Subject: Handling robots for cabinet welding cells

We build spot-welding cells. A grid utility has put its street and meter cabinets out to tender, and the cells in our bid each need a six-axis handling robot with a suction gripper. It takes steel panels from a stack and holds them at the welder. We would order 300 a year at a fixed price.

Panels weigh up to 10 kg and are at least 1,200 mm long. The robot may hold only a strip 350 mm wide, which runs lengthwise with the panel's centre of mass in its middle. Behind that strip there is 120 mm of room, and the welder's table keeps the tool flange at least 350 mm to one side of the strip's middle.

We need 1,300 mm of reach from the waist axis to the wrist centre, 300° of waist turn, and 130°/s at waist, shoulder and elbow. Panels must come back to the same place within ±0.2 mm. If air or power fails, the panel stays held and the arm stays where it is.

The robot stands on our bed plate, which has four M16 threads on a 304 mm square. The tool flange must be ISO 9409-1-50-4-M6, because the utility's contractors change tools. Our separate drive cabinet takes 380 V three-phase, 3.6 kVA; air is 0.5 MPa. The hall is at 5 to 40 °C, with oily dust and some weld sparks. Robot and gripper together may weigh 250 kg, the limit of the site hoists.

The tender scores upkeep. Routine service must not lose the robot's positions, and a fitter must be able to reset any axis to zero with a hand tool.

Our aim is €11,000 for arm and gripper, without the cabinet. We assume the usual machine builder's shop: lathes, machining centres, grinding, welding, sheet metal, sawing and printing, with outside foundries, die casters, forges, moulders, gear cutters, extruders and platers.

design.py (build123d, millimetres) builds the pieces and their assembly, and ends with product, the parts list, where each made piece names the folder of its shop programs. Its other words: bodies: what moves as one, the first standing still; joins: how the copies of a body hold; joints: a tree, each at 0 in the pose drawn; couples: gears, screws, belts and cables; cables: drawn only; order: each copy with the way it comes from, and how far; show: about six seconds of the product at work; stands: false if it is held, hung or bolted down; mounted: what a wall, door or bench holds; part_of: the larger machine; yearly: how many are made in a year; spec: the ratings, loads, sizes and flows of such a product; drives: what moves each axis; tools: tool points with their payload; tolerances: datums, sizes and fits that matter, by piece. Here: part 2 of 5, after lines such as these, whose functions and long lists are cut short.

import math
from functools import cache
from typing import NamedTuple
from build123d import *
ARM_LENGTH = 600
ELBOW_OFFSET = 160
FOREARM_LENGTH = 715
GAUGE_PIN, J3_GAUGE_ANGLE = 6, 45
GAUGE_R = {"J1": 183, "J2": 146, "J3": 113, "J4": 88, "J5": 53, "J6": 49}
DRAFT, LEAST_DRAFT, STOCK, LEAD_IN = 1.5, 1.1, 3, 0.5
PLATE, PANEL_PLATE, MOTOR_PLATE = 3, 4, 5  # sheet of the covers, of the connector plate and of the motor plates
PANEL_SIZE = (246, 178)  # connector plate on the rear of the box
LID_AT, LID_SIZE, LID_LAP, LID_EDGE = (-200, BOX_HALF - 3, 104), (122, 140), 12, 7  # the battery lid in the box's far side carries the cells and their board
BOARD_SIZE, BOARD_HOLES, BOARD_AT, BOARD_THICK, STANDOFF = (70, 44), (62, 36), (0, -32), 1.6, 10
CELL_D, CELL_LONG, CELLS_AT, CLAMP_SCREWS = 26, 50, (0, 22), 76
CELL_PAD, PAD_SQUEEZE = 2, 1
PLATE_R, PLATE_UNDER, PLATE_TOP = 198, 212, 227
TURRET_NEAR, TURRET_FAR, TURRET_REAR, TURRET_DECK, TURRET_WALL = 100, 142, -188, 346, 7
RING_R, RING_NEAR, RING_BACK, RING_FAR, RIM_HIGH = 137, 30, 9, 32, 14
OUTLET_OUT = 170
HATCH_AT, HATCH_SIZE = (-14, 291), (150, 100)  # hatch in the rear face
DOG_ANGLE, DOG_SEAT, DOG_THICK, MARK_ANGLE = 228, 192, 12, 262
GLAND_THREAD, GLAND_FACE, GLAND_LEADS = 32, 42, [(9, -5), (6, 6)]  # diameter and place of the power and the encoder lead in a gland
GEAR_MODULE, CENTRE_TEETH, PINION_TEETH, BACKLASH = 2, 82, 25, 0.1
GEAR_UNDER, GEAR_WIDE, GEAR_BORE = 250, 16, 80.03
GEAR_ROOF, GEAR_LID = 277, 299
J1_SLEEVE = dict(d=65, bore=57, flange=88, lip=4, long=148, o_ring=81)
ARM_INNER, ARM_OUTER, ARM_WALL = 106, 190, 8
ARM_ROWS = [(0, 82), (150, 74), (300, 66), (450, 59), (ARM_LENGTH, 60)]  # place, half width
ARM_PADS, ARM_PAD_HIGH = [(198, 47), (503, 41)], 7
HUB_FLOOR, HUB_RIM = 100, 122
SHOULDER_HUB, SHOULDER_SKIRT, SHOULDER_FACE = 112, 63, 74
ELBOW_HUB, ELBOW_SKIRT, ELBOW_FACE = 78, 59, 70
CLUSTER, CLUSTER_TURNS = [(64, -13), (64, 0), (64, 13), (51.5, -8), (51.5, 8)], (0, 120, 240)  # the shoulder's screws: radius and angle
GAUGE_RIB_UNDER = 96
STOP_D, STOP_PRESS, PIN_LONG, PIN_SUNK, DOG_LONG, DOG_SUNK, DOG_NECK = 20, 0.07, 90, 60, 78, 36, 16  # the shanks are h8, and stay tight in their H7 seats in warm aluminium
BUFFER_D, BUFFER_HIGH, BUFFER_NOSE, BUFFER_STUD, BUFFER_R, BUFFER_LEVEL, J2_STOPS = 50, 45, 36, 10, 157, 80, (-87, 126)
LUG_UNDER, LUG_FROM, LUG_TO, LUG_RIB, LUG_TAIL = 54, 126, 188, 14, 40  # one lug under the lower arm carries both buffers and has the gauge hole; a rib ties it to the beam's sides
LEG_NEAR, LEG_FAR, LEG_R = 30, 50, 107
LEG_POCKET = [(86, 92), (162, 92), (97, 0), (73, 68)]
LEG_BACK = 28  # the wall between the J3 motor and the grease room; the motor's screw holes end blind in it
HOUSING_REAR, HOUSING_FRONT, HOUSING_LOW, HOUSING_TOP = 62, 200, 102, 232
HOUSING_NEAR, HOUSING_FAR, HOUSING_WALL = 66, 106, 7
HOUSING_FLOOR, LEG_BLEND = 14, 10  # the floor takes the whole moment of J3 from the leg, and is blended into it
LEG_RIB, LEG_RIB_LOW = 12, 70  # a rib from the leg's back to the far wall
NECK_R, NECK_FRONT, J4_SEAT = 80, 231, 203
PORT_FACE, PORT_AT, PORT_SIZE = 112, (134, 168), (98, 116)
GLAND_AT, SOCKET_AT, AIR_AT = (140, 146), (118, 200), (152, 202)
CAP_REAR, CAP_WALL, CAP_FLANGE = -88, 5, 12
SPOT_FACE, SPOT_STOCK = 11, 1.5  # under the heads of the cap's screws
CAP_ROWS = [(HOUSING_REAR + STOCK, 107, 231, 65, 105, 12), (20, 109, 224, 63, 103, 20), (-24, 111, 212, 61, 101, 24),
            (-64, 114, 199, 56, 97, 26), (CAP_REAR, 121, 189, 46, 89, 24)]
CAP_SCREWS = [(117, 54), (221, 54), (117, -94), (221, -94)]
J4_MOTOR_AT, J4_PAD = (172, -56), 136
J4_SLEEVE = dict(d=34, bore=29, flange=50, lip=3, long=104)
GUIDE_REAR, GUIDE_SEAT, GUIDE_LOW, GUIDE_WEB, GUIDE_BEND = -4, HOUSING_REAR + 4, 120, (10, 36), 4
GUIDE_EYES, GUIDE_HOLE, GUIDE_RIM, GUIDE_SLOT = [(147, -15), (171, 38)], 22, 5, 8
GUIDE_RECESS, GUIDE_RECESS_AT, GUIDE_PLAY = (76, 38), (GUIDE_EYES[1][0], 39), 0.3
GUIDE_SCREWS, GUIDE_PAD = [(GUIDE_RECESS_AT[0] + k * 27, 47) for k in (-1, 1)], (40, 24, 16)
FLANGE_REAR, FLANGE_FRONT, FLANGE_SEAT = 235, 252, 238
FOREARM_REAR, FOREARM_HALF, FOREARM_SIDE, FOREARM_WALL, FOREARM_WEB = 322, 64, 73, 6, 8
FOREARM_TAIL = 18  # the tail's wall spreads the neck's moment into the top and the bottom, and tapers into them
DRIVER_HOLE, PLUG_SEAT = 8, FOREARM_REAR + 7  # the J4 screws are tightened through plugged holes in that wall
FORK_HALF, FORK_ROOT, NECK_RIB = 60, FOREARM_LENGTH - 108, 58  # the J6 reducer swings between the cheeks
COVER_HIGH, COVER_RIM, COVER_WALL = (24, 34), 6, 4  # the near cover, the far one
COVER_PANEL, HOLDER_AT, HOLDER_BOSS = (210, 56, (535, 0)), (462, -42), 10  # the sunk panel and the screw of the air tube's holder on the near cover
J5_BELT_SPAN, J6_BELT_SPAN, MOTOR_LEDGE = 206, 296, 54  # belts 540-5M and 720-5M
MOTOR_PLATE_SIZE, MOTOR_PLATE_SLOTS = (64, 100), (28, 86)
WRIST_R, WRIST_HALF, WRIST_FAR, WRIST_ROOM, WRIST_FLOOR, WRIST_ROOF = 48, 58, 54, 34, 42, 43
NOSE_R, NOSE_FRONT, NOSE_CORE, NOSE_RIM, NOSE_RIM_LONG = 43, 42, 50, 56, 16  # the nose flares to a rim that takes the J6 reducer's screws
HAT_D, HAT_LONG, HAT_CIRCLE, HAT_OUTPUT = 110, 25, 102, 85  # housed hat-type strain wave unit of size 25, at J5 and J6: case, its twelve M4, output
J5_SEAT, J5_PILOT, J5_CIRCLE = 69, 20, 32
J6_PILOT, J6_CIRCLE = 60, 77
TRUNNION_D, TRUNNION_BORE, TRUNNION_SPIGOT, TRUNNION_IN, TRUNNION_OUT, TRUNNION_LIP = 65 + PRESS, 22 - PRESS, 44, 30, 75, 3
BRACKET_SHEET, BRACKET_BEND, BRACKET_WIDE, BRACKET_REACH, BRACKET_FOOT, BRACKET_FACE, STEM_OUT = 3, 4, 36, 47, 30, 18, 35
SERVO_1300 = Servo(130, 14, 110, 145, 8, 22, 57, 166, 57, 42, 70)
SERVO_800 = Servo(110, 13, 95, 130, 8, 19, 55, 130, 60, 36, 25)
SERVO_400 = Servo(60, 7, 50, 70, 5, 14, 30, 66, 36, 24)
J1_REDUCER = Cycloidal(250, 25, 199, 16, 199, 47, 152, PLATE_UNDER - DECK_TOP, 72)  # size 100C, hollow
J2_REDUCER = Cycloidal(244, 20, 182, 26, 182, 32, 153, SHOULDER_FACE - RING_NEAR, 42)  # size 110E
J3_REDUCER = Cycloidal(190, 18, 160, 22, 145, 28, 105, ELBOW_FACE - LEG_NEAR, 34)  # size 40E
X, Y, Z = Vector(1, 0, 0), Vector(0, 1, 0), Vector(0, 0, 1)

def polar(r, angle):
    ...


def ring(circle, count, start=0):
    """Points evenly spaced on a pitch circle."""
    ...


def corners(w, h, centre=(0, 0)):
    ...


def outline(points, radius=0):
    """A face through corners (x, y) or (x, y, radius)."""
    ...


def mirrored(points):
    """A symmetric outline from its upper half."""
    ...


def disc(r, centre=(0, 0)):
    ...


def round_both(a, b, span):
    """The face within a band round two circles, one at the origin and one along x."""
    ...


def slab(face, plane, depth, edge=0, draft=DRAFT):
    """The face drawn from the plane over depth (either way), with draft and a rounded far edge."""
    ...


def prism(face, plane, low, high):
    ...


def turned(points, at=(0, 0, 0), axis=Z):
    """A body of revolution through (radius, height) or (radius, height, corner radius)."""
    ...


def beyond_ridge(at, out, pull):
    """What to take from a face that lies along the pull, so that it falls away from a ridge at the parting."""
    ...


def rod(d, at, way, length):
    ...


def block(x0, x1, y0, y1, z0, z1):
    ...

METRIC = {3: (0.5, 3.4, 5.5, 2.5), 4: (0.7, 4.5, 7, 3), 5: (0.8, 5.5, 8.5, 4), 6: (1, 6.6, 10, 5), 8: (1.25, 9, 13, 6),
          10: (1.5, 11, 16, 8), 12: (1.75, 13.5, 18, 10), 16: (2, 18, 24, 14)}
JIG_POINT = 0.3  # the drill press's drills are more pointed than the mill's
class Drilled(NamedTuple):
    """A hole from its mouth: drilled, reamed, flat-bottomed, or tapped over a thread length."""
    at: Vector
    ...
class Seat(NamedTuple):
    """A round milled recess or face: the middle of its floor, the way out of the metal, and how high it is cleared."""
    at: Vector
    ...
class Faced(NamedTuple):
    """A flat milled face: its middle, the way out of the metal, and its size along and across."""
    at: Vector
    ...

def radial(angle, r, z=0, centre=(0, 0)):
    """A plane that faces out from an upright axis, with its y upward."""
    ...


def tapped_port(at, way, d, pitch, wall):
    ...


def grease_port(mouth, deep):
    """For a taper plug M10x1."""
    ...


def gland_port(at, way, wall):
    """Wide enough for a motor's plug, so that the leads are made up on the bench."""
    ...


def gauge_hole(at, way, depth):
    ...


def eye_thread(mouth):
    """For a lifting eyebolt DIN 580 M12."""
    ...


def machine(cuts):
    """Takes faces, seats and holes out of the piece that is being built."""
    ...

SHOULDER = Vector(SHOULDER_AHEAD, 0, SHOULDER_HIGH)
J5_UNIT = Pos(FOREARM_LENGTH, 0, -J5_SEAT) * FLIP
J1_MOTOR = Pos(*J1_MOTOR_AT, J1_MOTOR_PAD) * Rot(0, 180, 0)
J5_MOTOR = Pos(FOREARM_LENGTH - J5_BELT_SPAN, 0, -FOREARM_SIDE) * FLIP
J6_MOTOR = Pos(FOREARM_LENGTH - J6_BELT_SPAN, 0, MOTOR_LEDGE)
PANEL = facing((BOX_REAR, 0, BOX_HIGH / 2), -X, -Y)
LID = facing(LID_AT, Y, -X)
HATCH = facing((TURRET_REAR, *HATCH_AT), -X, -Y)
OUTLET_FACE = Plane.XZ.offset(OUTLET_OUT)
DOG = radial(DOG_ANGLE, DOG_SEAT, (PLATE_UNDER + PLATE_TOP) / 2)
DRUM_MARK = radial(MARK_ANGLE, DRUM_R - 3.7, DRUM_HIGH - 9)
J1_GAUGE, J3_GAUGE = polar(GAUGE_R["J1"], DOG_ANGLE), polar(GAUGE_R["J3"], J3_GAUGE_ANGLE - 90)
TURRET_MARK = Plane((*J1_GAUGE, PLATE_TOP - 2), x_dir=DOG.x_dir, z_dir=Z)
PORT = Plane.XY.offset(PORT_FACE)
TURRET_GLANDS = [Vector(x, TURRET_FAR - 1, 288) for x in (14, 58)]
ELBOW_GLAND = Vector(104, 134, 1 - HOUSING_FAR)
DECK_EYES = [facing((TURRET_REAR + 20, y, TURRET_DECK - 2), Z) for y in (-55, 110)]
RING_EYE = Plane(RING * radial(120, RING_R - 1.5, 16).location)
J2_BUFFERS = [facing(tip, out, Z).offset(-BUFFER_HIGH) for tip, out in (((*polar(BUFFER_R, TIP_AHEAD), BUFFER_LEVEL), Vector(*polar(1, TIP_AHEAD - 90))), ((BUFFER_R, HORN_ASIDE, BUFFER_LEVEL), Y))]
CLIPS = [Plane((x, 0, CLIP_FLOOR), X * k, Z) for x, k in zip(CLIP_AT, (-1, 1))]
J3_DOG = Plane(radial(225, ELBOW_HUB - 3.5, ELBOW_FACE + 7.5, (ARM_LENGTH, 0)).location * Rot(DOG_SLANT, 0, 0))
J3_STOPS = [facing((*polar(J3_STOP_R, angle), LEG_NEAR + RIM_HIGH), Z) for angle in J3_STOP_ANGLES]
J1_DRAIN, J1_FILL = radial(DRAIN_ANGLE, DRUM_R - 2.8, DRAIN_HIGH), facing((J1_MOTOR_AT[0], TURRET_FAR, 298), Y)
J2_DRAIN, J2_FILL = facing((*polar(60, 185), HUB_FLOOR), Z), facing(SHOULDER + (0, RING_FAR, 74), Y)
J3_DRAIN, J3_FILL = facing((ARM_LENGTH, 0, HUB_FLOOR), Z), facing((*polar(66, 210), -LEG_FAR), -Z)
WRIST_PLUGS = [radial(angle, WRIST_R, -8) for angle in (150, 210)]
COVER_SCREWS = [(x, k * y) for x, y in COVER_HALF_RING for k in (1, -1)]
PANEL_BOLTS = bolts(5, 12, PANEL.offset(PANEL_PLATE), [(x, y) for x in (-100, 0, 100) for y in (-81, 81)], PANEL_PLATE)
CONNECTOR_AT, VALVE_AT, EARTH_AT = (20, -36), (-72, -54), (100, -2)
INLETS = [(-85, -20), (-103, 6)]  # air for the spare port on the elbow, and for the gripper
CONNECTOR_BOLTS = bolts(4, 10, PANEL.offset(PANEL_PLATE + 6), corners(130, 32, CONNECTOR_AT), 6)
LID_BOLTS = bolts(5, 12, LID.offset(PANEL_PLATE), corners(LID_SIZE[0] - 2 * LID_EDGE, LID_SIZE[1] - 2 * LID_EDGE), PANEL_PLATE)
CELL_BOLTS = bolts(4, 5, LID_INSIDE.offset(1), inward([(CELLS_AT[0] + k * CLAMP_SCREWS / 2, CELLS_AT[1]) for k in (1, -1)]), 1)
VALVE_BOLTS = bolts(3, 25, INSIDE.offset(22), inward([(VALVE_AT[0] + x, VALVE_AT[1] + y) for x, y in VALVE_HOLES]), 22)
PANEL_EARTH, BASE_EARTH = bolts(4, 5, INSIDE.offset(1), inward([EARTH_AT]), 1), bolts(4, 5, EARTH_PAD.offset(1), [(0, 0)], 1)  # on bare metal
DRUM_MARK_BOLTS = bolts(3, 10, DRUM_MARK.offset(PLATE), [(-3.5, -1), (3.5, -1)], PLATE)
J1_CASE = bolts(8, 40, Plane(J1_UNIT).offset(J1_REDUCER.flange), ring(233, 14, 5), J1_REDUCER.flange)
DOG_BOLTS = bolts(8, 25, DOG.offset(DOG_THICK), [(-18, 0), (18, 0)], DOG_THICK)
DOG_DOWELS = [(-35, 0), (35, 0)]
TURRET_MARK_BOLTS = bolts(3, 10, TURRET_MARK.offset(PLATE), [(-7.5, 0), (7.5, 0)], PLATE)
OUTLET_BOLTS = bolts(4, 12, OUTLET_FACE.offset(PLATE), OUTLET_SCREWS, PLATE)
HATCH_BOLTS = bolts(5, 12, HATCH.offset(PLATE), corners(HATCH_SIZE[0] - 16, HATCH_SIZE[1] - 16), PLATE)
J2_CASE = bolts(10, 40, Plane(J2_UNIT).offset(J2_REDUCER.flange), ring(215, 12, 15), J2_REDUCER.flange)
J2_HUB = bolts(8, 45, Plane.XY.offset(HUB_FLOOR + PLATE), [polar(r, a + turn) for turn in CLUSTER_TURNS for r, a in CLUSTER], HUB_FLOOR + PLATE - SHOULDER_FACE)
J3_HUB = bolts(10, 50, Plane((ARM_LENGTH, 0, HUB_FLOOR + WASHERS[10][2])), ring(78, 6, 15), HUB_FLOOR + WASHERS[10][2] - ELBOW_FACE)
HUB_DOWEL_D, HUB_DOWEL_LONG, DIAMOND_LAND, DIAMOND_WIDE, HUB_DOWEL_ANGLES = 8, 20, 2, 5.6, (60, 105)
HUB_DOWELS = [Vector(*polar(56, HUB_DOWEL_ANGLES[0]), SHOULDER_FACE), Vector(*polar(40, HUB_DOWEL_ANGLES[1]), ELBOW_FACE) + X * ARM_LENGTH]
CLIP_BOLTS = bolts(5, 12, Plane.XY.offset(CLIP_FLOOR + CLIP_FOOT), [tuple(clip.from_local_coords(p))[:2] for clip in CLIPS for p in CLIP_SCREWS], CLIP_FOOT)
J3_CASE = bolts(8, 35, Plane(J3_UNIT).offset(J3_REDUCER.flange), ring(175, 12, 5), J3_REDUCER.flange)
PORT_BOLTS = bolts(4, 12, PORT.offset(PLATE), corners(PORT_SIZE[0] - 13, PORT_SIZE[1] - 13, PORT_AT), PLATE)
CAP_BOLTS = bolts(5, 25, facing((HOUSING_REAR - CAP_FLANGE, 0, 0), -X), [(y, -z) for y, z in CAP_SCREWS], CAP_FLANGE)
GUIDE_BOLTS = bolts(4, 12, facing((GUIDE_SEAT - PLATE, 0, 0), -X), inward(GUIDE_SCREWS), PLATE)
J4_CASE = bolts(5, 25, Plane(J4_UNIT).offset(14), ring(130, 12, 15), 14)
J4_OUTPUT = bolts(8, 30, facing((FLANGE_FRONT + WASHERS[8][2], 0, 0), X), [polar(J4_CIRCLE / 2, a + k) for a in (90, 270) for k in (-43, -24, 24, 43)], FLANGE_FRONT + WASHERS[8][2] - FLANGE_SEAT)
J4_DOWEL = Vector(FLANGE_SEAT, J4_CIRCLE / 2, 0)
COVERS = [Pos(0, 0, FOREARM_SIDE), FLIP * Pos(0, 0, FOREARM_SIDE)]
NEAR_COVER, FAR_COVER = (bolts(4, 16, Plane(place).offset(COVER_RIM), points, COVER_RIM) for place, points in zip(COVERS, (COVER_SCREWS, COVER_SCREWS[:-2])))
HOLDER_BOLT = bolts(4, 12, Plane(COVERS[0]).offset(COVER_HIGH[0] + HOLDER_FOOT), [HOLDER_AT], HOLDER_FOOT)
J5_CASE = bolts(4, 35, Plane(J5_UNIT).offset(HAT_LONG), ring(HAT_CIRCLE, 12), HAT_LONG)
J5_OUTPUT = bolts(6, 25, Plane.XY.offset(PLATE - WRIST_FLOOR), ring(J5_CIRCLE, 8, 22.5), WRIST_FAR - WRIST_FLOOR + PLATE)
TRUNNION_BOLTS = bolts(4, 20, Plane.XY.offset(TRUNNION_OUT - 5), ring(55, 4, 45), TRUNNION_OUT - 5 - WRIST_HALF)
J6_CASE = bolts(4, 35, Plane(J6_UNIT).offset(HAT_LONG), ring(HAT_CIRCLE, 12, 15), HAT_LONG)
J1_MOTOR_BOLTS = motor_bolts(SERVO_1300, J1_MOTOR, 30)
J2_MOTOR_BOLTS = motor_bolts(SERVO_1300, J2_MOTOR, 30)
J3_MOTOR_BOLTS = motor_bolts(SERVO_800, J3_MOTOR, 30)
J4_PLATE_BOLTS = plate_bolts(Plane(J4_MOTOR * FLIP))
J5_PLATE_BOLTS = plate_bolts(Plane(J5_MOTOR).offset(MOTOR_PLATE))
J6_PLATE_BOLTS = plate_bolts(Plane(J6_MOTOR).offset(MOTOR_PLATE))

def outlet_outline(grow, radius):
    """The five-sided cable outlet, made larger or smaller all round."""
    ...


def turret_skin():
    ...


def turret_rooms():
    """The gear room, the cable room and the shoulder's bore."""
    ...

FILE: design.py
TURRET_CUTS = [
    Seat(Vector(0, 0, PLATE_UNDER), -Z, 2 * PLATE_R + 6, 10), Seat(Vector(0, 0, PLATE_UNDER + J1_REDUCER.sunk + 1), -Z, J1_REDUCER.pilot, J1_REDUCER.sunk + 1, True),
    Seat(Vector(0, 0, GEAR_ROOF), -Z, 124, 4), Seat(Vector(0, 0, GEAR_ROOF + 10.4), -Z, 100, 10.4, True),  # bearing 6816: its outer ring slides in and floats
    Seat(Vector(0, 0, GEAR_ROOF + 11), -Z, 94, 1),  # relief over its inner ring
    Seat(Vector(0, 0, GEAR_ROOF + 19), -Z, 85, 8, True), Seat(Vector(0, 0, GEAR_LID + 1), -Z, J1_SLEEVE["d"] + 5, 5), *J1_CASE.tapped(),
    Faced(J1_MOTOR.position, Z, X, (SERVO_1300.square + 3,) * 2, 12), Seat(J1_MOTOR.position - Z * 8, Z, SERVO_1300.pilot, 8, True), *J1_MOTOR_BOLTS.tapped(),
    Seat(TURRET_MARK.origin, Z, 26, 18), *TURRET_MARK_BOLTS.tapped(), gauge_hole((*J1_GAUGE, PLATE_UNDER), Z, 20),
    Drilled(radial(MARK_ANGLE, PLATE_R + 0.5, PLATE_UNDER + 4).origin, -DRUM_MARK.z_dir, 3, 2, point=JIG_POINT),  # a dot over the drum mark's notch
    *[Seat(eye.origin, Z, 32, 8) for eye in DECK_EYES], Faced(RING_EYE.origin, RING_EYE.z_dir, RING_EYE.x_dir, (68, 72), 4), *map(eye_thread, (*DECK_EYES, RING_EYE)),
    Seat(SHOULDER - Y * RING_NEAR, -Y, J2_REDUCER.outer + 3, RIM_HIGH + 1), Seat(SHOULDER - Y * 2, -Y, J2_REDUCER.pilot, RING_NEAR - 2, True), *J2_CASE.tapped(),
    Faced(Vector(-30, -OUTLET_OUT, 318), -Y, X, (160, 136), 4), *OUTLET_BOLTS.tapped(),
    gauge_hole(SHOULDER + (0, -6 - RING_NEAR, GAUGE_R["J2"]), Y, RING_NEAR + 9),
    Seat(SHOULDER + Y * RING_FAR, Y, 190, 4), Seat(SHOULDER - Y * 3, Y, SERVO_1300.pilot, RING_FAR + 3, True), *J2_MOTOR_BOLTS.tapped(),
    grease_port(J2_FILL, RING_FAR + 4), grease_port(J1_FILL, 21),
    *[Seat(p, Y, GLAND_FACE, 2) for p in TURRET_GLANDS], *[gland_port(p, -Y, TURRET_WALL) for p in TURRET_GLANDS],
    Faced(Vector(TURRET_REAR, 21, 300), -X, Y, (270, 128), 8), *HATCH_BOLTS.tapped(13),
    Faced(DOG.origin, DOG.z_dir, DOG.x_dir, (124, 26), 8), *DOG_BOLTS.tapped(), *[Drilled(DOG.from_local_coords(p), -DOG.z_dir, 8, 16, "ream", point=JIG_POINT) for p in DOG_DOWELS],
]


@cache
def make_turret():
    with BuildPart() as turret:
        add(turret_skin())
        for room in turret_rooms():
            add(room, mode=Mode.SUBTRACT)
        machine(TURRET_CUTS)
    return turret.part


def arm_section(x, half, wall):
    """The beam's section, with draft each way from the parting in its middle."""
    w, low, top = half - wall, ARM_INNER + wall, ARM_OUTER - wall
    return (Plane.YZ.offset(x) * outline([(-w, low + 1, 5), (0, low - 0.5), (w, low + 1, 5), (w, top - 1, 5), (0, top + 0.5), (-w, top - 1, 5)])).outer_wire()


def stop_lug():
    """Between the seats of the shoulder's two buffers, with a heel on the hub and a rib across the beam."""
    root, (front, rear), half, end = ARM_INNER + 5, J2_BUFFERS, ARM_ROWS[2][1], LUG_TO + LUG_RIB
    inner, outer = (front.from_local_coords((0, k * (BUFFER_D / 2 + 1))) for k in (1, -1))
    side = outline([(90, root), (90, SHOULDER_SKIRT + 1), (LUG_FROM - 6, SHOULDER_SKIRT + 1, 3), (LUG_FROM, LUG_UNDER, 3), (end, LUG_UNDER, 8), (end + LUG_TAIL, root)])
    plan = outline([(80, 0), (80, inner.Y), (inner.X, inner.Y), (outer.X, outer.Y), (end, outer.Y), (end + LUG_TAIL + 1, inner.Y), (end + LUG_TAIL + 1, 0)])
    heel = outline([(90, root), (90, SHOULDER_SKIRT + 1), (LUG_FROM, SHOULDER_SKIRT + 1, 3), (LUG_FROM, root)])
    rib = outline([(LUG_TO, root), (LUG_TO, LUG_UNDER + 4), (end, LUG_UNDER + 4), (end, root)])
    taper = outline([(-half, root), (-half, ARM_INNER), (outer.Y, LUG_UNDER + 8), (rear.origin.Y, LUG_UNDER + 8), (half, ARM_INNER), (half, root)])
    with BuildPart() as lug:
        add([slab(side, Plane.XZ, -rear.origin.Y), slab(side, Plane.XZ, half / 2) & prism(plan, Plane.XY, 0, root)])
        add([slab(heel, Plane.XZ, k * half / 2) for k in (1, -1)])
        add([slab(rib, Plane.XZ, k * half, draft=LEAST_DRAFT) & prism(taper, Plane.YZ, LUG_FROM, 2 * end) for k in (1, -1)])
    return lug.part


@cache
def arm_skin():
    with BuildPart() as skin:
        add(Solid.make_loft([arm_section(x, half, 0) for x, half in ARM_ROWS]))
        add(turned([(0, 50), (SHOULDER_HUB, 50), (SHOULDER_HUB, 92, 24), (84, 101, 8), (84, HUB_RIM, 3), (0, HUB_RIM + 3)]) - beyond_ridge(Z * (SHOULDER_SKIRT - 5), -Z, Y))
        add(turned([(0, 50), (ELBOW_HUB, 50), (ELBOW_HUB, 94, 14), (63, 101, 5), (63, HUB_RIM, 3), (0, HUB_RIM + 2)], (ARM_LENGTH, 0, 0)) - beyond_ridge((ARM_LENGTH, 0, ELBOW_SKIRT - 4), -Z, Y))
        for x, reach, wide in ((0, 132, 68), (ARM_LENGTH, -118, 50)):  # webs that blend the hubs into the beam
            web = outline([(x, 76), (x + reach * 0.72, 76, 20), (x + reach, ARM_INNER + 4), (x, ARM_INNER + 4)])
            add([slab(web, Plane.XZ, wide * k, draft=2) for k in (1, -1)])
        add(stop_lug())
        rib = outline(corners(20, 16, (ARM_LENGTH - GAUGE_R["J3"], GAUGE_RIB_UNDER + 8)), 3)
        add([slab(rib, Plane.XZ, 10 * k) for k in (1, -1)])
    return skin.part


@cache
def arm_room():
    """The channel for the conduit, with a window and a slanted mouth at each hub."""
    end, floor, top = ARM_LENGTH, HUB_FLOOR + STOCK, ARM_OUTER + 12
    with BuildPart() as room:
        add(Solid.make_loft([arm_section(x, half, ARM_WALL) for x, half in ARM_ROWS]))
        add(prism(outline(mirrored([(0, 72), (58, 69), (206, 24, 22)])), Plane.XY, ARM_INNER + ARM_WALL + 12, top))
        add(prism(outline(mirrored([(508, 20, 18), (566, 48), (end, 49)])), Plane.XY, ARM_INNER + ARM_WALL + 12, top))
        add(turned([(0, floor), (76, floor), (77, top), (0, top)]))
        add(turned([(0, floor), (54, floor), (55, top), (0, top)], (end, 0, 0)))
        add(prism(outline([(-10, HUB_RIM + 3), (8, HUB_RIM + 3, 10), (73, top), (-10, top)]), Plane.XZ, -90, 90))
        add(prism(outline([(end + 10, HUB_RIM + 2), (end + 10, top), (end - 38, top), (end - 4, HUB_RIM + 2, 3)]), Plane.XZ, -70, 70))
    return room.part


def arm_pads():
    return [turned([(0, -4), (13, -4), (12, ARM_PAD_HIGH, 2), (0, ARM_PAD_HIGH)], (x, k * y, ARM_OUTER)) for x, y in ARM_PADS for k in (1, -1)]


ARM_CUTS = [
    Seat(Vector(0, 0, SHOULDER_SKIRT), -Z, 2 * SHOULDER_HUB + 6, 8), Seat(Vector(0, 0, SHOULDER_FACE), -Z, J2_REDUCER.carrier, SHOULDER_FACE - SHOULDER_SKIRT, True),
    Seat(Vector(ARM_LENGTH, 0, ELBOW_SKIRT), -Z, 2 * ELBOW_HUB + 6, 8), Seat(Vector(ARM_LENGTH, 0, ELBOW_FACE), -Z, J3_REDUCER.carrier, ELBOW_FACE - ELBOW_SKIRT, True),
    *[Drilled(p, Z, HUB_DOWEL_D, 14, "ream") for p in HUB_DOWELS],
    Seat(Vector(0, 0, HUB_FLOOR), Z, 146, 4), Seat(Vector(ARM_LENGTH, 0, HUB_FLOOR), Z, 100, 4), *J2_HUB.clear(), *J3_HUB.clear(),
    grease_port(J2_DRAIN, 32), grease_port(J3_DRAIN, 32),
    *[Faced(clip.from_local_coords((21, 0)), Z, X, (42, 36), 4) for clip in CLIPS], *CLIP_BOLTS.tapped(11.5),
    Seat(J3_DOG.origin, J3_DOG.z_dir, STOP_D + 8, 14), Seat(J3_DOG.offset(-DOG_SUNK).origin, J3_DOG.z_dir, STOP_D, DOG_SUNK, True),
    *[Drilled(p.origin, -p.z_dir, 8, BUFFER_STUD + 4, thread=BUFFER_STUD + 1.5, point=JIG_POINT) for p in J2_BUFFERS],
    gauge_hole((GAUGE_R["J2"], 0, LUG_UNDER), Z, 11), gauge_hole((ARM_LENGTH - GAUGE_R["J3"], 0, GAUGE_RIB_UNDER), Z, 11),
]


@cache
def make_lower_arm():
    with BuildPart() as arm:
        add(arm_skin())
        add(arm_room(), mode=Mode.SUBTRACT)
        add(arm_pads())
        machine(ARM_CUTS)
    return arm.part


def roll_gauge_ear(rear, front, y=0):
    """On the far side of the elbow's neck and of the forearm's flange."""
    return slab(outline(corners(front - rear, 18, ((rear + front) / 2, y)), 4), Plane.XY.offset(10 - NECK_R), NECK_R - 19 - GAUGE_R["J4"], 2)


def under_floor(z, low, reach, radius, front):
    """A blend or a rib from a face at z, and a height on it, out along the underside of the J4 box's floor."""
    floor, k, rear = HOUSING_LOW + 1, math.copysign(1, z), HOUSING_REAR - 6
    section = outline([(floor + 4, z - k * 4), (low, z - k * 4), (low, z), *([(floor - 1, z, radius)] if radius else []), (floor + 1, z + k * reach), (floor + 4, z + k * reach)])
    return prism(section, Plane.YZ, rear, front) & slab(outline([(rear, 0), (front, 0), (front, ELBOW_OFFSET), (rear, ELBOW_OFFSET)]), Plane.XY, k * HOUSING_FAR, draft=LEAST_DRAFT)


@cache
def elbow_skin():
    leg = outline([(198, 135), (198, 90), (168, 83, 25), (110, 0, 25), (98, -96, 12), (30, -LEG_R, 60), (-LEG_R, -LEG_R, LEG_R - 1), (-LEG_R, 62, 60), (-88, 92, 16), (-20, LEG_R - 2, 80), (70, LEG_R - 2), (70, 135)], 7)
    box = outline([(HOUSING_REAR - 6, HOUSING_LOW - 1), (HOUSING_FRONT, HOUSING_LOW - 1), (HOUSING_FRONT, HOUSING_TOP + 2), (HOUSING_REAR - 6, HOUSING_TOP + 2)], 10)
    lug = outline([(160, 225), (166, 250, 5), (196, 250, 5), (198, 225)], 4)
    back, pin = -LEG_FAR - STOCK, J3_STOPS[0].origin
    with BuildPart() as skin:
        add([slab(box, Plane.XY, HOUSING_NEAR, 5), slab(box, Plane.XY, -HOUSING_FAR, 5, LEAST_DRAFT)])
        add([slab(leg, Plane.XY, LEG_NEAR - 5, 3), slab(leg, Plane.XY, back, 3)])
        add(turned([(0, 0), (LEG_R - 2.5, 0), (LEG_R - 3.5, LEG_NEAR + RIM_HIGH, 2), (0, LEG_NEAR + RIM_HIGH)]))
        add(slab(outline([(80, 105), (190, 105), (196, 231), (80, 231)], 12), Plane.XY.offset(HOUSING_NEAR - 30), PORT_FACE + STOCK - HOUSING_NEAR + 30, draft=2.5))
        add(turned([(0, 176), (60, 176), (NECK_R, 192, 5), (NECK_R, NECK_FRONT + 8), (0, NECK_FRONT + 8)], (0, ELBOW_OFFSET, 0), X) - beyond_ridge((NECK_FRONT + 4, ELBOW_OFFSET, 0), X, Z))
        add([slab(lug, Plane.XY, k * 14, 3) for k in (1, -1)])
        add([slab(disc(16, (p.origin.X, p.origin.Y)), Plane.XY, depth) for p in J3_STOPS for depth in (p.origin.Z, p.origin.Z - PIN_SUNK - 12)])
        add([under_floor(z, HOUSING_LOW - LEG_BLEND, 2 * LEG_BLEND, LEG_BLEND, 186) for z in (LEG_NEAR - 5, back)])
        add(under_floor(back, LEG_RIB_LOW, HOUSING_FAR + back - 5, 0, HOUSING_REAR + LEG_RIB))
        add(slab(outline([(pin.X - 12, pin.Y), (pin.X + 15, pin.Y - 4), (pin.X + 32, HOUSING_LOW + 5), (pin.X - 12, HOUSING_LOW + 5)]), Plane.XY, pin.Z))  # joins the stop pin's boss to the floor
        add(under_floor(pin.Z, HOUSING_LOW - 4, 12, 4, pin.X + 26))
        add(slab(disc(11, J3_GAUGE), Plane.XY, LEG_NEAR - 2))
        add(roll_gauge_ear(HOUSING_FRONT - 6, NECK_FRONT - 2, ELBOW_OFFSET))
    return skin.part

@cache
def elbow_rooms():
    """The room of the J4 drive, the J3 reducer's bore and a pocket in the back of the leg."""
    floor, roof, near, far = HOUSING_LOW + HOUSING_FLOOR, HOUSING_TOP - HOUSING_WALL, HOUSING_NEAR - HOUSING_WALL, HOUSING_WALL - HOUSING_FAR
    section = outline([(floor, far), (roof, far), (roof, near), (floor, near)], 8)
    y, z = J4_MOTOR_AT
    with BuildPart() as room:
        add(prism(section, Plane.YZ, HOUSING_REAR - 7, 180))
        add(turned([(0, 170), (48, 170), (48, 189), (55, 194), (55, J4_SEAT + STOCK), (68, J4_SEAT + STOCK), (68, NECK_FRONT + 6), (0, NECK_FRONT + 6)], (0, ELBOW_OFFSET, 0), X))
        with BuildSketch() as port:
            add(outline(corners(PORT_SIZE[0] - 12, PORT_SIZE[1] - 10, PORT_AT), 6))
            add([disc(7, (p.X, p.Y)) for p in PORT_BOLTS.seats], mode=Mode.SUBTRACT)
        add(prism(port.face(), Plane.XY, HOUSING_NEAR - 20, PORT_FACE + STOCK))
        add([turned([(0, -10), (9, -10), (9, 22, 4), (0, 22)], (HOUSING_REAR, *p), X) for p in CAP_SCREWS], mode=Mode.SUBTRACT)
        add([prism(outline(corners(32, 42, (y + k * 53, z)), 5), Plane.YZ, J4_PAD - STOCK, J4_PAD + 15) for k in (1, -1)], mode=Mode.SUBTRACT)
        add([prism(outline(corners(*GUIDE_PAD[:2], (p[0] + k * 13, p[1] + 5)), 4), Plane.YZ, HOUSING_REAR - 10, GUIDE_SEAT + GUIDE_PAD[2]) for k, p in zip((-1, 1), GUIDE_SCREWS)], mode=Mode.SUBTRACT)
    bore = turned([(0, -LEG_FAR - STOCK), (44, -LEG_FAR - STOCK), (44, LEG_BACK - LEG_FAR), (76, LEG_BACK - LEG_FAR, 10), (77, LEG_NEAR + STOCK), (93, LEG_NEAR + STOCK), (93.5, LEG_NEAR + RIM_HIGH), (0, LEG_NEAR + RIM_HIGH)])
    return room.part, bore, slab(outline(LEG_POCKET, 8), Plane.XY.offset(-LEG_FAR - STOCK), LEG_FAR + STOCK + LEG_NEAR - 15, 4)


LEG_HOLE = Vector(122, 66, LEG_NEAR - 5)
ELBOW_CUTS = [
    Seat(Vector(0, 0, LEG_NEAR), Z, J3_REDUCER.outer + 2, RIM_HIGH + 1), Seat(Vector(0, 0, LEG_NEAR - 24), Z, J3_REDUCER.pilot, 24, True), *J3_CASE.tapped(),
    *[Drilled(p.origin, -Z, STOP_D, PIN_SUNK, "ream") for p in J3_STOPS], Drilled(LEG_HOLE, -Z, 25, 12),
    gauge_hole((*J3_GAUGE, LEG_NEAR - 2), -Z, 40), gauge_hole((NECK_FRONT - 2, ELBOW_OFFSET, -GAUGE_R["J4"]), -X, 16),
    Faced(Vector(*PORT_AT, PORT_FACE), Z, X, (140, 150), 4), *PORT_BOLTS.tapped(),
    Seat(Vector(0, 0, -LEG_FAR), -Z, 164, 4), Seat(Vector(0, 0, LEG_BACK + 1 - LEG_FAR), -Z, SERVO_800.pilot, LEG_BACK + 1, True), *J3_MOTOR_BOLTS.tapped(), grease_port(J3_FILL, LEG_BACK + 3),
    Seat(ELBOW_GLAND, -Z, GLAND_FACE, 2), gland_port(ELBOW_GLAND, Z, HOUSING_WALL),
    Seat(Vector(NECK_FRONT, ELBOW_OFFSET, 0), X, 2 * NECK_R + 6, 6), Seat(Vector(J4_SEAT, ELBOW_OFFSET, 0), X, 142, NECK_FRONT - J4_SEAT, True),
    Seat(Vector(J4_SEAT - 12, ELBOW_OFFSET, 0), X, 116, 12, True), *J4_CASE.tapped(),
    *[Faced(Vector(HOUSING_REAR - 12, 176, -20 - k), Z * k, Y, (160, 24), 90) for k in (1, -1)], *CAP_BOLTS.tapped(),
    *[Faced(Vector(J4_PAD, J4_MOTOR_AT[0] + k * 37, J4_MOTOR_AT[1] + 1), -X, Y, (28, 62), 4) for k in (1, -1)], *J4_PLATE_BOLTS.tapped(),
    Faced(Vector(GUIDE_SEAT, *GUIDE_RECESS_AT), -X, Y, GUIDE_RECESS, GUIDE_SEAT - HOUSING_REAR + 1), *GUIDE_BOLTS.tapped(),
]


@cache
def make_elbow_housing():
    with BuildPart() as housing:
        add(elbow_skin())
        for room in elbow_rooms():
            add(room, mode=Mode.SUBTRACT)
        machine(ELBOW_CUTS)
    return housing.part


@cache
def cap_body(wall):
    """The cap's outside, or its room; a flute at each corner leads down to a screw."""
    rows = [(x + wall * (x == CAP_REAR), low + wall, top - wall, near - wall, far - wall, r - wall) for x, low, top, near, far, r in CAP_ROWS]
    sections = [(Plane.YZ.offset(x + bool(wall) * (x > HOUSING_REAR)) * outline([(low, -far), (top, -far), (top, near), (low, near)], r)).outer_wire() for x, low, top, near, far, r in rows]
    body = Solid.make_loft(sections)
    body = body.fillet(6 - wall / 2, body.faces().sort_by(Axis.X)[0].edges())
    start = HOUSING_REAR + 10 if wall else HOUSING_REAR - CAP_FLANGE - SPOT_STOCK
    for y, z in CAP_SCREWS:
        out = (math.copysign(15, y - ELBOW_OFFSET), math.copysign(15, z))
        flute = outline(corners(49 + 2 * wall, 49 + 2 * wall, (y + out[0], z + out[1])), 9 + wall)
        body -= slab(flute, Plane.YZ.offset(CAP_REAR - 5), start - CAP_REAR + 5, draft=LEAST_DRAFT)
    return body


CAP_CUTS = [Faced(Vector(HOUSING_REAR, 170, -20), X, Y, (150, 194), 4), *[Drilled(p + X * CAP_FLANGE, -X, METRIC[5][1], CAP_FLANGE + SPOT_STOCK + 0.5) for p in CAP_BOLTS.seats],
            *[Drilled(p - X * SPOT_STOCK, X, SPOT_FACE, SPOT_STOCK, "flat") for p in CAP_BOLTS.seats], Drilled(Vector(-58, ELBOW_OFFSET, 58), -Z, 6, 1.8, point=JIG_POINT)]


@cache
def make_elbow_cap():
    with BuildPart() as cap:
        add(cap_body(0))
        add(cap_body(CAP_WALL), mode=Mode.SUBTRACT)
        machine(CAP_CUTS)
    return cap.part


def forearm_side(inset=0, end=None):
    """The forearm from the side: a blunt tail, parallel edges, and a round end about the wrist axis. A bay runs from the tail's wall to its own end."""
    half = FOREARM_HALF - inset
    tail = (FOREARM_REAR + FOREARM_TAIL, half - 18, 10) if end else (FOREARM_REAR + inset, half - 18, 34 - inset)
    nose = (end, half, 10) if end else (FOREARM_LENGTH + half, half, half - 0.5)
    return outline(mirrored([tail, (FOREARM_REAR + 60, half, 60), nose]))


@cache
def forearm_skin():
    side = FOREARM_SIDE + STOCK
    bay = forearm_side(FOREARM_WALL - 0.5, FORK_ROOT - 7)  # a bay in each side; the web between them has a window for each motor
    tail, rear, front = FOREARM_REAR + FOREARM_TAIL, J6_MOTOR.position.X, J5_MOTOR.position.X
    windows = [outline(mirrored(half), 4) for half in ([(tail - 4, 16), (tail + 6, 26), (rear - 43, 26), (rear - 35, 34), (rear + 35, 34, 10)],
                                                       [(front - 35, 34, 10), (front + 35, 34, 10), (front + 48, 12)])]
    side_rib = outline(corners(84, 22, (FLANGE_FRONT + 32, 0)), 4)
    top_rib = outline(mirrored([(FLANGE_FRONT - 8, 62), (FOREARM_REAR + 5, 46)]), 4)
    with BuildPart() as skin:
        add([slab(forearm_side(-1), Plane.XY, k * side) for k in (1, -1)])
        add(turned([(0, FLANGE_REAR - 8), (NECK_R, FLANGE_REAR - 8), (NECK_R, FLANGE_FRONT, 3), (37, FLANGE_FRONT, 4), (37, FOREARM_REAR + 4), (0, FOREARM_REAR + 4)], axis=X) - beyond_ridge(X * (FLANGE_REAR - 4), -X, Z))
        for k in (1, -1):
            add([slab(side_rib, Plane.XY, k * NECK_RIB, 3), slab(top_rib, Plane.XY, k * 9, 3)])
        add(roll_gauge_ear(FLANGE_REAR + 2, FLANGE_FRONT - 1))
        for k, motor, plate in ((1, J6_MOTOR, J6_PLATE_BOLTS), (-1, J5_MOTOR, J5_PLATE_BOLTS)):
            add(slab(bay, Plane.XY.offset(k * side), k * (FOREARM_WEB / 2 - side), 3, LEAST_DRAFT), mode=Mode.SUBTRACT)
            add([slab(window, Plane.XY.offset(k * FOREARM_WEB), -k * FOREARM_WEB) for window in windows], mode=Mode.SUBTRACT)
            add([slab(outline(corners(14, 24, (p.X, math.copysign(50, p.Y))), 6), Plane.XY, motor.position.Z + k * STOCK, draft=LEAST_DRAFT) for p in plate.seats])
            add([slab(disc(6.3, (x, y - math.copysign(0.6, y))), Plane.XY, k * side, draft=LEAST_DRAFT) for x, y in COVER_SCREWS if x < FORK_ROOT])
    return skin.part


@cache
def forearm_rooms():
    """The neck's bore and the gap of the fork."""
    gap = prism(outline(corners(200, 2 * FORK_HALF, (FORK_ROOT + 100, 0)), 8), Plane.XZ, -FOREARM_HALF - 3, FOREARM_HALF + 3)
    return rod(44, (FLANGE_REAR - 6, 0, 0), X, FOREARM_REAR + FOREARM_TAIL - FLANGE_REAR + 10), gap


FOREARM_CUTS = [
    *[Faced(Vector((FOREARM_REAR + FOREARM_LENGTH + FOREARM_HALF) / 2, 0, k * FOREARM_SIDE), Z * k, X, (484, 154), 4) for k in (1, -1)],
    *NEAR_COVER.tapped(15), *FAR_COVER.tapped(15),
    Faced(J6_MOTOR.position, Z, X, (MOTOR_PLATE_SIZE[0] + 8, MOTOR_PLATE_SIZE[1] + 6), FOREARM_SIDE - MOTOR_LEDGE + 1),
    *J5_PLATE_BOLTS.tapped(), *J6_PLATE_BOLTS.tapped(),
    Seat(Vector(FOREARM_LENGTH, 0, FORK_HALF - 1), Z, 85, FOREARM_SIDE - FORK_HALF + 1, True),  # bearing 6813: its outer ring slides in and floats
    Seat(J5_UNIT.position, -Z, HAT_D, FOREARM_SIDE - J5_SEAT, True), Seat(Vector(FOREARM_LENGTH, 0, 1 - FORK_HALF), -Z, HAT_OUTPUT + 3, J5_SEAT - FORK_HALF + 2), *J5_CASE.tapped(11),
    gauge_hole((FOREARM_LENGTH - GAUGE_R["J5"], 0, FOREARM_SIDE), -Z, 16), gauge_hole((FLANGE_REAR + 2, 0, -GAUGE_R["J4"]), X, 17),
    Seat(Vector(FLANGE_REAR, 0, 0), -X, 2 * NECK_R + 6, 6), Seat(Vector(FLANGE_SEAT, 0, 0), -X, 112, FLANGE_SEAT - FLANGE_REAR, True),
    Seat(Vector(FLANGE_SEAT + J4_SLEEVE["lip"], 0, 0), -X, J4_SLEEVE["flange"], J4_SLEEVE["lip"], True),
    Drilled(J4_DOWEL, X, HUB_DOWEL_D, 13, "ream"),
    *[Drilled(p - X * J4_OUTPUT.grip, X, METRIC[8][1], PLUG_SEAT - FLANGE_SEAT, "flat") for p in J4_OUTPUT.seats],  # on into the tail, where each spot-faces a plug's seat
    *[Drilled(Vector(PLUG_SEAT, p.Y, p.Z), X, DRIVER_HOLE, FOREARM_REAR + FOREARM_TAIL + STOCK - PLUG_SEAT) for p in J4_OUTPUT.seats],
]


@cache
def make_forearm():
    with BuildPart() as forearm:
        add(forearm_skin())
        add(forearm_rooms(), mode=Mode.SUBTRACT)
        machine(FOREARM_CUTS)
    return forearm.part


COVER_UNDER = Plane.XY.offset(-2)


@cache
def cover_body(far, wall=0):
    """A cover's outside, or its room. The far one has a hood over the J5 reducer, a ridge over its belt and a step over its motor's plate."""
    motor, high = J5_MOTOR.position.X, COVER_HIGH[far]
    with BuildPart() as body:
        add(slab(forearm_side(9 + wall), COVER_UNDER, high + 2 - wall, 4 - wall / 4, 6))
        if not wall:
            add(slab(forearm_side(0.5), COVER_UNDER, COVER_RIM + 2, 1.5))
        if far:
            add(slab(disc(FOREARM_HALF - 1.5 - wall, (FOREARM_LENGTH, 0)), COVER_UNDER, high - wall, 4 - wall / 2))
            add(slab(outline(corners(J5_BELT_SPAN + 68 - 2 * wall, 68 - 2 * wall, (motor + J5_BELT_SPAN / 2, 0)), 33 - wall), COVER_UNDER, high + 12 - wall, 4 - wall / 2, 6))
            add(slab(outline(corners(84 - 2 * wall, 120 - 2 * wall, (motor, 0)), 12 - wall), COVER_UNDER, 17 - wall, 2))
        else:
            add(slab(outline(corners(*COVER_PANEL), 6), Plane.XY.offset(high + 1 - wall), -2, draft=20), mode=Mode.SUBTRACT)
            if wall:
                add(slab(disc(6, HOLDER_AT), Plane.XY.offset(high), -HOLDER_BOSS, 1, 6), mode=Mode.SUBTRACT)  # boss for the holder's screw
    return body.part


def cover_cuts(far):
    seats = (FAR_COVER if far else NEAR_COVER).on(COVERS[far]).seats
    return [Faced(Vector((FOREARM_REAR + FOREARM_LENGTH + FOREARM_HALF) / 2, 0, 0), -Z, X, (484, 154), 3), *[Drilled(p - Z * COVER_RIM, Z, METRIC[4][1], COVER_RIM + 0.5) for p in seats],
            *([] if far else [tapped_port((*HOLDER_AT, COVER_HIGH[0] - HOLDER_BOSS), Z, HOLDER_BOLT.d, METRIC[HOLDER_BOLT.d][0], HOLDER_BOSS)])]


@cache
def make_forearm_cover(far):
    with BuildPart() as cover:
        add(cover_body(far))
        add(cover_body(far, COVER_WALL), mode=Mode.SUBTRACT)
        machine(cover_cuts(far))
    return cover.part


@cache
def wrist_skin():
    ear = outline(corners(26, 20, (5 - GAUGE_R["J5"], WRIST_HALF - 8)), 3)  # for the gauge hole
    rim = NOSE_FRONT - NOSE_RIM_LONG
    with BuildPart() as skin:
        Cylinder(WRIST_R, 2 * WRIST_HALF + 10)
        add(turned([(0, 0), (NOSE_R, 0), (NOSE_R, rim - NOSE_RIM + NOSE_R), (NOSE_RIM, rim, 3), (NOSE_RIM, NOSE_FRONT + 5), (0, NOSE_FRONT + 5)], axis=X))
        add([slab(ear, Plane.XZ, 9 * k) for k in (1, -1)])
        for out, reach in ((Z, WRIST_HALF), (-Z, WRIST_FAR), (X, NOSE_FRONT)):
            add(beyond_ridge(out * (reach + STOCK), out, Y), mode=Mode.SUBTRACT)
    return skin.part


@cache
def wrist_room():
    with BuildPart() as room:
        add(turned([(0, 2 - WRIST_FLOOR), (WRIST_ROOM, 2 - WRIST_FLOOR, 6), (WRIST_ROOM, WRIST_ROOF, 6), (20, WRIST_ROOF), (20, WRIST_HALF + 5), (0, WRIST_HALF + 5)]))
        add(rod(NOSE_CORE, (0, 0, 0), X, NOSE_FRONT + 5))
    return room.part


WRIST_CUTS = [
    Seat(Z * WRIST_HALF, Z, 2 * GAUGE_R["J5"] + 24, 5), Seat(Z * (WRIST_ROOF - 1), Z, TRUNNION_SPIGOT, WRIST_HALF - WRIST_ROOF + 1, True), *TRUNNION_BOLTS.tapped(),
    Seat(Z * -WRIST_FLOOR, Z, TRUNNION_SPIGOT - 0.5, 3), Drilled(Z * -WRIST_FLOOR, -Z, J5_PILOT, WRIST_FAR - WRIST_FLOOR + 1.5, "ream"),
    *[Drilled(p - Z * J5_OUTPUT.grip, Z, METRIC[J5_OUTPUT.d][1], J5_OUTPUT.grip) for p in J5_OUTPUT.seats],
    Seat(Z * -WRIST_FAR, -Z, 2 * WRIST_R + 12, 5), gauge_hole((-GAUGE_R["J5"], 0, WRIST_HALF), -Z, 12),
    Seat(X * NOSE_FRONT, X, 2 * NOSE_RIM + 26, 5), Seat(X * TRUNNION_IN, X, J6_PILOT, NOSE_FRONT - TRUNNION_IN, True), *J6_CASE.tapped(),
    *[grease_port(p, WRIST_R - WRIST_ROOM + 3) for p in WRIST_PLUGS],
]


@cache
def make_wrist_body():
    with BuildPart() as wrist:
        add(wrist_skin())
        add(wrist_room(), mode=Mode.SUBTRACT)
        machine(WRIST_CUTS)
    return wrist.part


# ================================================================ sheet pieces
def hole(p, d):
    return disc(d / 2, (p[0], p[1]))


def flat_points(screws, plane):
    return [tuple(plane.to_local_coords(p))[:2] for p in screws.seats]


def blank(edge, holes):
    """The laser-cut outline with its holes."""
    with BuildSketch() as cut:
        add(edge)
        if holes:
            add(holes, mode=Mode.SUBTRACT)
    return cut.face()


def clearances(screws, plane):
    return [hole(p, METRIC[screws.d][1]) for p in flat_points(screws, plane)]


def through(points, d, thick, fine=0):
    """Holes tapped through a plate that lies on z = 0."""
    return [tapped_port((*p, thick), -Z, d, fine or METRIC[d][0], thick) for p in points]


def make_plate(face, thick, holes=()):
    with BuildPart() as plate:
        extrude(face, thick)
        machine(holes)
    return plate.part


def panel_blank():
    return blank(outline(corners(*PANEL_SIZE), 8), [*clearances(PANEL_BOLTS, PANEL), outline(corners(108, 35, CONNECTOR_AT), 3), *(hole(p, 9) for p in INLETS)])


PANEL_HOLES = [*(h for each in (CONNECTOR_BOLTS, VALVE_BOLTS, PANEL_EARTH) for h in through(flat_points(each, PANEL), each.d, PANEL_PLATE)), *through(INLETS, 12, PANEL_PLATE, 1)]


def make_connector_plate():
    return make_plate(panel_blank(), PANEL_PLATE, PANEL_HOLES)


def lid_blank():
    return blank(outline(corners(*LID_SIZE), LID_EDGE), clearances(LID_BOLTS, LID))


LID_HOLES = [*through(flat_points(CELL_BOLTS, LID), CELL_BOLTS.d, PANEL_PLATE), *[Drilled(Vector(*p, PANEL_PLATE), -Z, 4.2, PANEL_PLATE + 2, "ream") for p in corners(*BOARD_HOLES, BOARD_AT)]]


def make_battery_lid():
    """The cells come out with it, and are changed with the cabinet on; the connector plate stays shut."""
    return make_plate(lid_blank(), PANEL_PLATE, LID_HOLES)


def outlet_blank():
    return blank(outlet_outline(-0.5, 5), clearances(OUTLET_BOLTS, OUTLET_FACE))


def make_outlet_cover():
    return make_plate(outlet_blank(), PLATE)


def hatch_blank():
    return blank(outline(corners(*HATCH_SIZE), 8), clearances(HATCH_BOLTS, HATCH))


def make_hatch_cover():
    return make_plate(hatch_blank(), PLATE)


def port_blank():
    return blank(outline(corners(*PORT_SIZE, PORT_AT), 7), [*clearances(PORT_BOLTS, PORT), hole(GLAND_AT, 40.4), hole(SOCKET_AT, 13), hole(AIR_AT, 9)])


PORT_HOLES = [*through([SOCKET_AT], 16, PLATE, 1), *through([AIR_AT], 12, PLATE, 1)]


def make_port_plate():
    return make_plate(port_blank(), PLATE, PORT_HOLES)


def dog_blank():
    return blank(outline([(-44, 12), (-44, -9), (-12, -9), (-12, -28), (12, -28), (12, -9), (44, -9), (44, 12)], 3), [])


DOG_HOLES = [*(Drilled(Vector(*p, DOG_THICK), -Z, METRIC[8][1], DOG_THICK + 1) for p in flat_points(DOG_BOLTS, DOG)),
             *(Drilled(Vector(*p, DOG_THICK), -Z, 8, DOG_THICK + 2, "ream") for p in DOG_DOWELS)]


def make_waist_dog():
    return make_plate(dog_blank(), DOG_THICK, DOG_HOLES)


def turret_mark_blank():
    """A tab that marks and guards the mouth of the waist's gauge hole."""
    return blank(outline(corners(24, 12), 3), [hole((0, 0), METRIC[GAUGE_PIN][1]), *clearances(TURRET_MARK_BOLTS, TURRET_MARK)])


def drum_mark_blank():
    """A tab with a notch; with the turret's dot over it, the waist is near enough to zero for the gauge pin."""
    return blank(outline([(-8, -6, 1), (8, -6, 1), (8, 8, 1), (1.5, 8), (0, 6), (-1.5, 8), (-8, 8, 1)]), clearances(DRUM_MARK_BOLTS, DRUM_MARK))


def hub_plate_blank():
    """Spreads the load of five of the shoulder's screws."""
    with BuildSketch() as sector:
        add(blank(disc(72), [disc(43)]))
        add(outline(mirrored([(0, 0), polar(100, 21)])), mode=Mode.INTERSECT)
        fillet(sector.vertices(), 4)
    return blank(sector.face(), [hole(polar(*p), METRIC[J2_HUB.d][1]) for p in CLUSTER])


def make_hub_plate():
    return make_plate(hub_plate_blank(), PLATE)


def wrist_washer_blank():
    """One ring under all of the J5 output's screws."""
    return blank(disc(TRUNNION_SPIGOT / 2 - 0.5), [disc(J5_PILOT / 2), *clearances(J5_OUTPUT, Plane.XY)])


def make_wrist_washer():
    return make_plate(wrist_washer_blank(), PLATE)


def make_turret_mark():
    return make_plate(turret_mark_blank(), PLATE)


def make_drum_mark():
    return make_plate(drum_mark_blank(), PLATE)


def motor_plate_blank():
    """The slots let the motor slide to tension its belt."""
    return blank(outline(corners(*MOTOR_PLATE_SIZE), 10), [disc(SERVO_400.pilot / 2 + 0.15), *[outline(corners(9, 4.6, p), 2.3) for p in corners(*MOTOR_PLATE_SLOTS)]])


MOTOR_PLATE_HOLES = through(ring(SERVO_400.circle, 4, 45), SERVO_400.screw, MOTOR_PLATE)


def make_motor_plate():
    return make_plate(motor_plate_blank(), MOTOR_PLATE, MOTOR_PLATE_HOLES)


CLAMP_SHEET, CLAMP_BEND, CLAMP_WIDE, CLAMP_HALF, CLAMP_TAB = 1, 2, 30, 44, (36, 12)


def make_cell_clamp():
    """A strap over both cells, with a padded tab down each end of them."""
    t, r, w, end = CLAMP_SHEET, CLAMP_BEND, CELL_D, CELL_LONG / 2 + CELL_PAD
    strap = [(w, CELL_D, r), (w, 0, r + t), (CLAMP_HALF, 0), (CLAMP_HALF, t), (w + t, t, r), (w + t, CELL_D + t, r + t)]
    tabs = [(end, CELL_D, r), (end, CELL_D - CLAMP_TAB[1]), (end + t, CELL_D - CLAMP_TAB[1]), (end + t, CELL_D + t, r + t)]
    with BuildPart() as clamp:
        for half, plane, wide in ((strap, Plane.XZ, CLAMP_WIDE), (tabs, Plane.YZ, CLAMP_TAB[0])):
            add(prism(outline([*half, *((-p[0], *p[1:]) for p in half[::-1])]), plane, -wide / 2, wide / 2))
        with Locations(*((k * CLAMP_SCREWS / 2, 0) for k in (1, -1))):
            Cylinder(METRIC[4][1] / 2, 4, mode=Mode.SUBTRACT)
    return clamp.part


GUSSET = [(8, 0), (BRACKET_REACH - 3, 0), (BRACKET_REACH - 3, 6), (12, 21), (8, 21)]  # up the leg, back from it


def make_cup_bracket():
    """An angle with two gussets: its foot lies on the rail, its leg carries the stem."""
    t, r, half, face = BRACKET_SHEET, BRACKET_BEND, BRACKET_WIDE / 2, BRACKET_FACE
    flat, back = half - r - t, face - BRACKET_FOOT
    with BuildPart() as bracket:
        add(prism(outline([(back, 0), (face, 0, r + t), (face, BRACKET_REACH), (face - t, BRACKET_REACH), (face - t, t, r), (back, t)]), Plane.XZ, -flat + 1, flat - 1))
        channel = outline([(face - 30, half), (face, half, r + t), (face, -half, r + t), (face - 30, -half), (face - 30, t - half), (face - t, t - half, r), (face - t, half - t, r), (face - 30, half - t)])
        side = outline([(face + 1, GUSSET[0][0]), (face + 1, GUSSET[1][0]), *((face - r - t - b, a) for a, b in GUSSET[2:])])
        add(prism(channel, Plane.XY, 0, BRACKET_REACH) & prism(side, Plane.XZ, -half - 1, half + 1))
        Cylinder(METRIC[6][1] / 2, 3 * t, mode=Mode.SUBTRACT)
        add(rod(8.4, (face - t, 0, STEM_OUT), X, t), mode=Mode.SUBTRACT)
    return bracket.part


EYE_SPAN = Vector(*GUIDE_EYES[1]) - Vector(*GUIDE_EYES[0])
EYE_ANGLE = math.degrees(math.atan2(EYE_SPAN.Y, EYE_SPAN.X))


def guide_legs():
    """The lead guide's head and foot, seen along the forearm; each eye has a slot, through which the leads are laid in with their plugs on."""
    def eye(p, angle):
        return [hole(p, GUIDE_HOLE), Pos(p) * Rot(0, 0, angle) * outline(corners(GUIDE_HOLE, GUIDE_SLOT, (GUIDE_HOLE / 2, 0)))]

    rim, (far, near), top = GUIDE_HOLE / 2 + GUIDE_RIM, GUIDE_WEB, GUIDE_EYES[1][0] - GUIDE_HOLE / 2 - 2
    stem = outline([(GUIDE_LOW, far), (top, far, 4), (top, near), (GUIDE_LOW, near)])
    head = Pos(GUIDE_EYES[0]) * Rot(0, 0, EYE_ANGLE) * round_both(rim, rim, EYE_SPAN.length)
    foot = outline(corners(*(side - 2 * GUIDE_PLAY for side in GUIDE_RECESS), GUIDE_RECESS_AT), 11)
    return blank([stem, head], [cut for p in GUIDE_EYES for cut in eye(p, EYE_ANGLE - 90)]), blank([stem, foot], [*eye(GUIDE_EYES[1], -90), *clearances(GUIDE_BOLTS, Plane.YZ)])

def make_lead_guide():
    """A U whose foot lies in a recess of the elbow housing, and whose head stands behind the J4 motor."""
    t, r, low, top = PLATE, GUIDE_BEND, GUIDE_LOW, GUIDE_LOW + PLATE + GUIDE_BEND + 1
    rear, front = GUIDE_REAR, GUIDE_SEAT
    with BuildPart() as guide:
        for leg, x in zip(guide_legs(), (rear, front - t)):
            extrude(Plane.YZ.offset(x) * leg, t, dir=X)
        split(bisect_by=Plane((0, top, 0), z_dir=Y))
        add(prism(outline([(rear, top), (rear, low, r + t), (front, low, r + t), (front, top), (front - t, top), (front - t, low + t, r), (rear + t, low + t, r), (rear + t, top)]), Plane.XY, *GUIDE_WEB))
    return guide.part


def make_battery_board():
    return make_plate(blank(outline(corners(*BOARD_SIZE)), [hole(p, 3.2) for p in corners(*BOARD_HOLES)]), BOARD_THICK)


# ================================================================ turned pieces: (radius, height) from the bore round the outside
def make_turned(profile, cuts=()):
    with BuildPart() as piece:
        with BuildSketch(Plane.XZ):
            add(outline(profile))
        revolve(axis=Axis.Z)
        machine(cuts)
    return piece.part


def tube_profile(bore, steps, c=LEAD_IN):
    """A bush from z = 0 through steps (diameter, up to z), its ends chamfered."""
    points, z = [(bore / 2, c), (bore / 2 + c, 0)] if bore else [(0, 0)], 0
    for d, top in steps:
        points += [(d / 2, z), (d / 2, top)]
        z = top
    first, last = 2 if bore else 1, points.pop()
    points[first:first + 1] = [(points[first][0] - c, 0), (points[first][0], c)]
    return [*points, (last[0], z - c), (last[0] - c, z), *([(bore / 2 + c, z), (bore / 2, z - c)] if bore else [(0, z)])]


def sleeve_profile(d, bore, flange, lip, long, o_ring=0):
    """An O-ring lies in a rebate of the flange, and is squeezed by the reducer's face."""
    return tube_profile(bore, [*([(flange - 0.1, lip - O_GROOVE[0]), (o_ring, lip)] if o_ring else [(flange - 0.1, lip)]), (d, long)])


def make_waist_sleeve():
    return make_turned(sleeve_profile(**J1_SLEEVE))


def make_roll_sleeve():
    return make_turned(sleeve_profile(**J4_SLEEVE))


PIN_PROFILE = tube_profile(0, [(STOP_D + STOP_PRESS, PIN_LONG)], 0.8)
DOG_PROFILE = tube_profile(0, [(STOP_D + STOP_PRESS, DOG_SUNK), (DOG_NECK, DOG_LONG)], 0.8)


def puller_thread(long):
    """For drawing a bent stop out of its seat."""
    return Drilled(Z * long, -Z, 8, 15, thread=12)


def make_stop_pin():
    return make_turned(PIN_PROFILE, [puller_thread(PIN_LONG)])


def make_stop_dog():
    return make_turned(DOG_PROFILE, [puller_thread(DOG_LONG)])


WASHER_PROFILE = tube_profile(METRIC[6][1], [(32, 3)])


def make_pinion_washer():
    return make_turned(WASHER_PROFILE)


SPACER_PROFILE = tube_profile(80.2, [(86, GEAR_ROOF - GEAR_UNDER - GEAR_WIDE)])


def make_bearing_spacer():
    """On the centre gear; the centre bearing's inner ring is pressed down onto it."""
    return make_turned(SPACER_PROFILE)


def spur_outline(teeth):
    """Involute teeth of 20 degrees; the first is centred on x."""
    pitch = GEAR_MODULE * teeth / 2
    base, tip, root = pitch * math.cos(math.radians(20)), pitch + GEAR_MODULE, pitch - 1.25 * GEAR_MODULE

    def half(r):
        roll = math.acos(min(base / r, 1))
        return math.degrees((math.pi * GEAR_MODULE - 2 * BACKLASH) / 4 / pitch + math.tan(math.radians(20)) - math.radians(20) - math.tan(roll) + roll)

    start, edges = max(base, root), []
    radii = [start, (start + tip) / 2, tip]
    for a in (360 * k / teeth for k in range(teeth)):
        for way in (-1, 1):
            edges.append(Edge.make_three_point_arc(*(polar(r, a + way * half(r)) for r in radii)))
            if root < start:
                edges.append(Edge.make_line(polar(root, a + way * half(start)), polar(start, a + way * half(start))))
        edges.append(Edge.make_three_point_arc(polar(tip, a - half(tip)), polar(tip, a), polar(tip, a + half(tip))))
        edges.append(Edge.make_three_point_arc(polar(root, a + half(start)), polar(root, a + 180 / teeth), polar(root, a + 360 / teeth - half(start))))
    return Face(Wire(edges))


GEAR_HOLES = [Drilled(Vector(*p, GEAR_WIDE), -Z, METRIC[5][1], GEAR_WIDE + 1) for p in ring(96, 6)]
KEYS = {45: (6, 1.8), 22: (6, 2.8), 19: (6, 2.8), 14: (5, 2.3), 10: (3, 1.4)}  # DIN 6885, and a low key on the hollow shaft: width, depth in the hub
KEY_PLAY, SMALL_KEY = 0.2, 10  # play over each key; length of those in the 10 mm shafts


def make_centre_gear():
    with BuildPart() as gear:
        extrude(spur_outline(CENTRE_TEETH), GEAR_WIDE, dir=Z)
        add(Seat(Vector(), Z, GEAR_BORE, GEAR_WIDE, True).solid(), mode=Mode.SUBTRACT)
        machine(GEAR_HOLES)
    return gear.part


def keyed_bore(d, low, high):
    wide, deep = KEYS[d]
    return rod(d, (0, 0, low), Z, high - low) + block(0, d / 2 + deep, -wide / 2, wide / 2, low, high)


def key_top(d):
    return d / 2 + KEYS[d][1] - KEY_PLAY
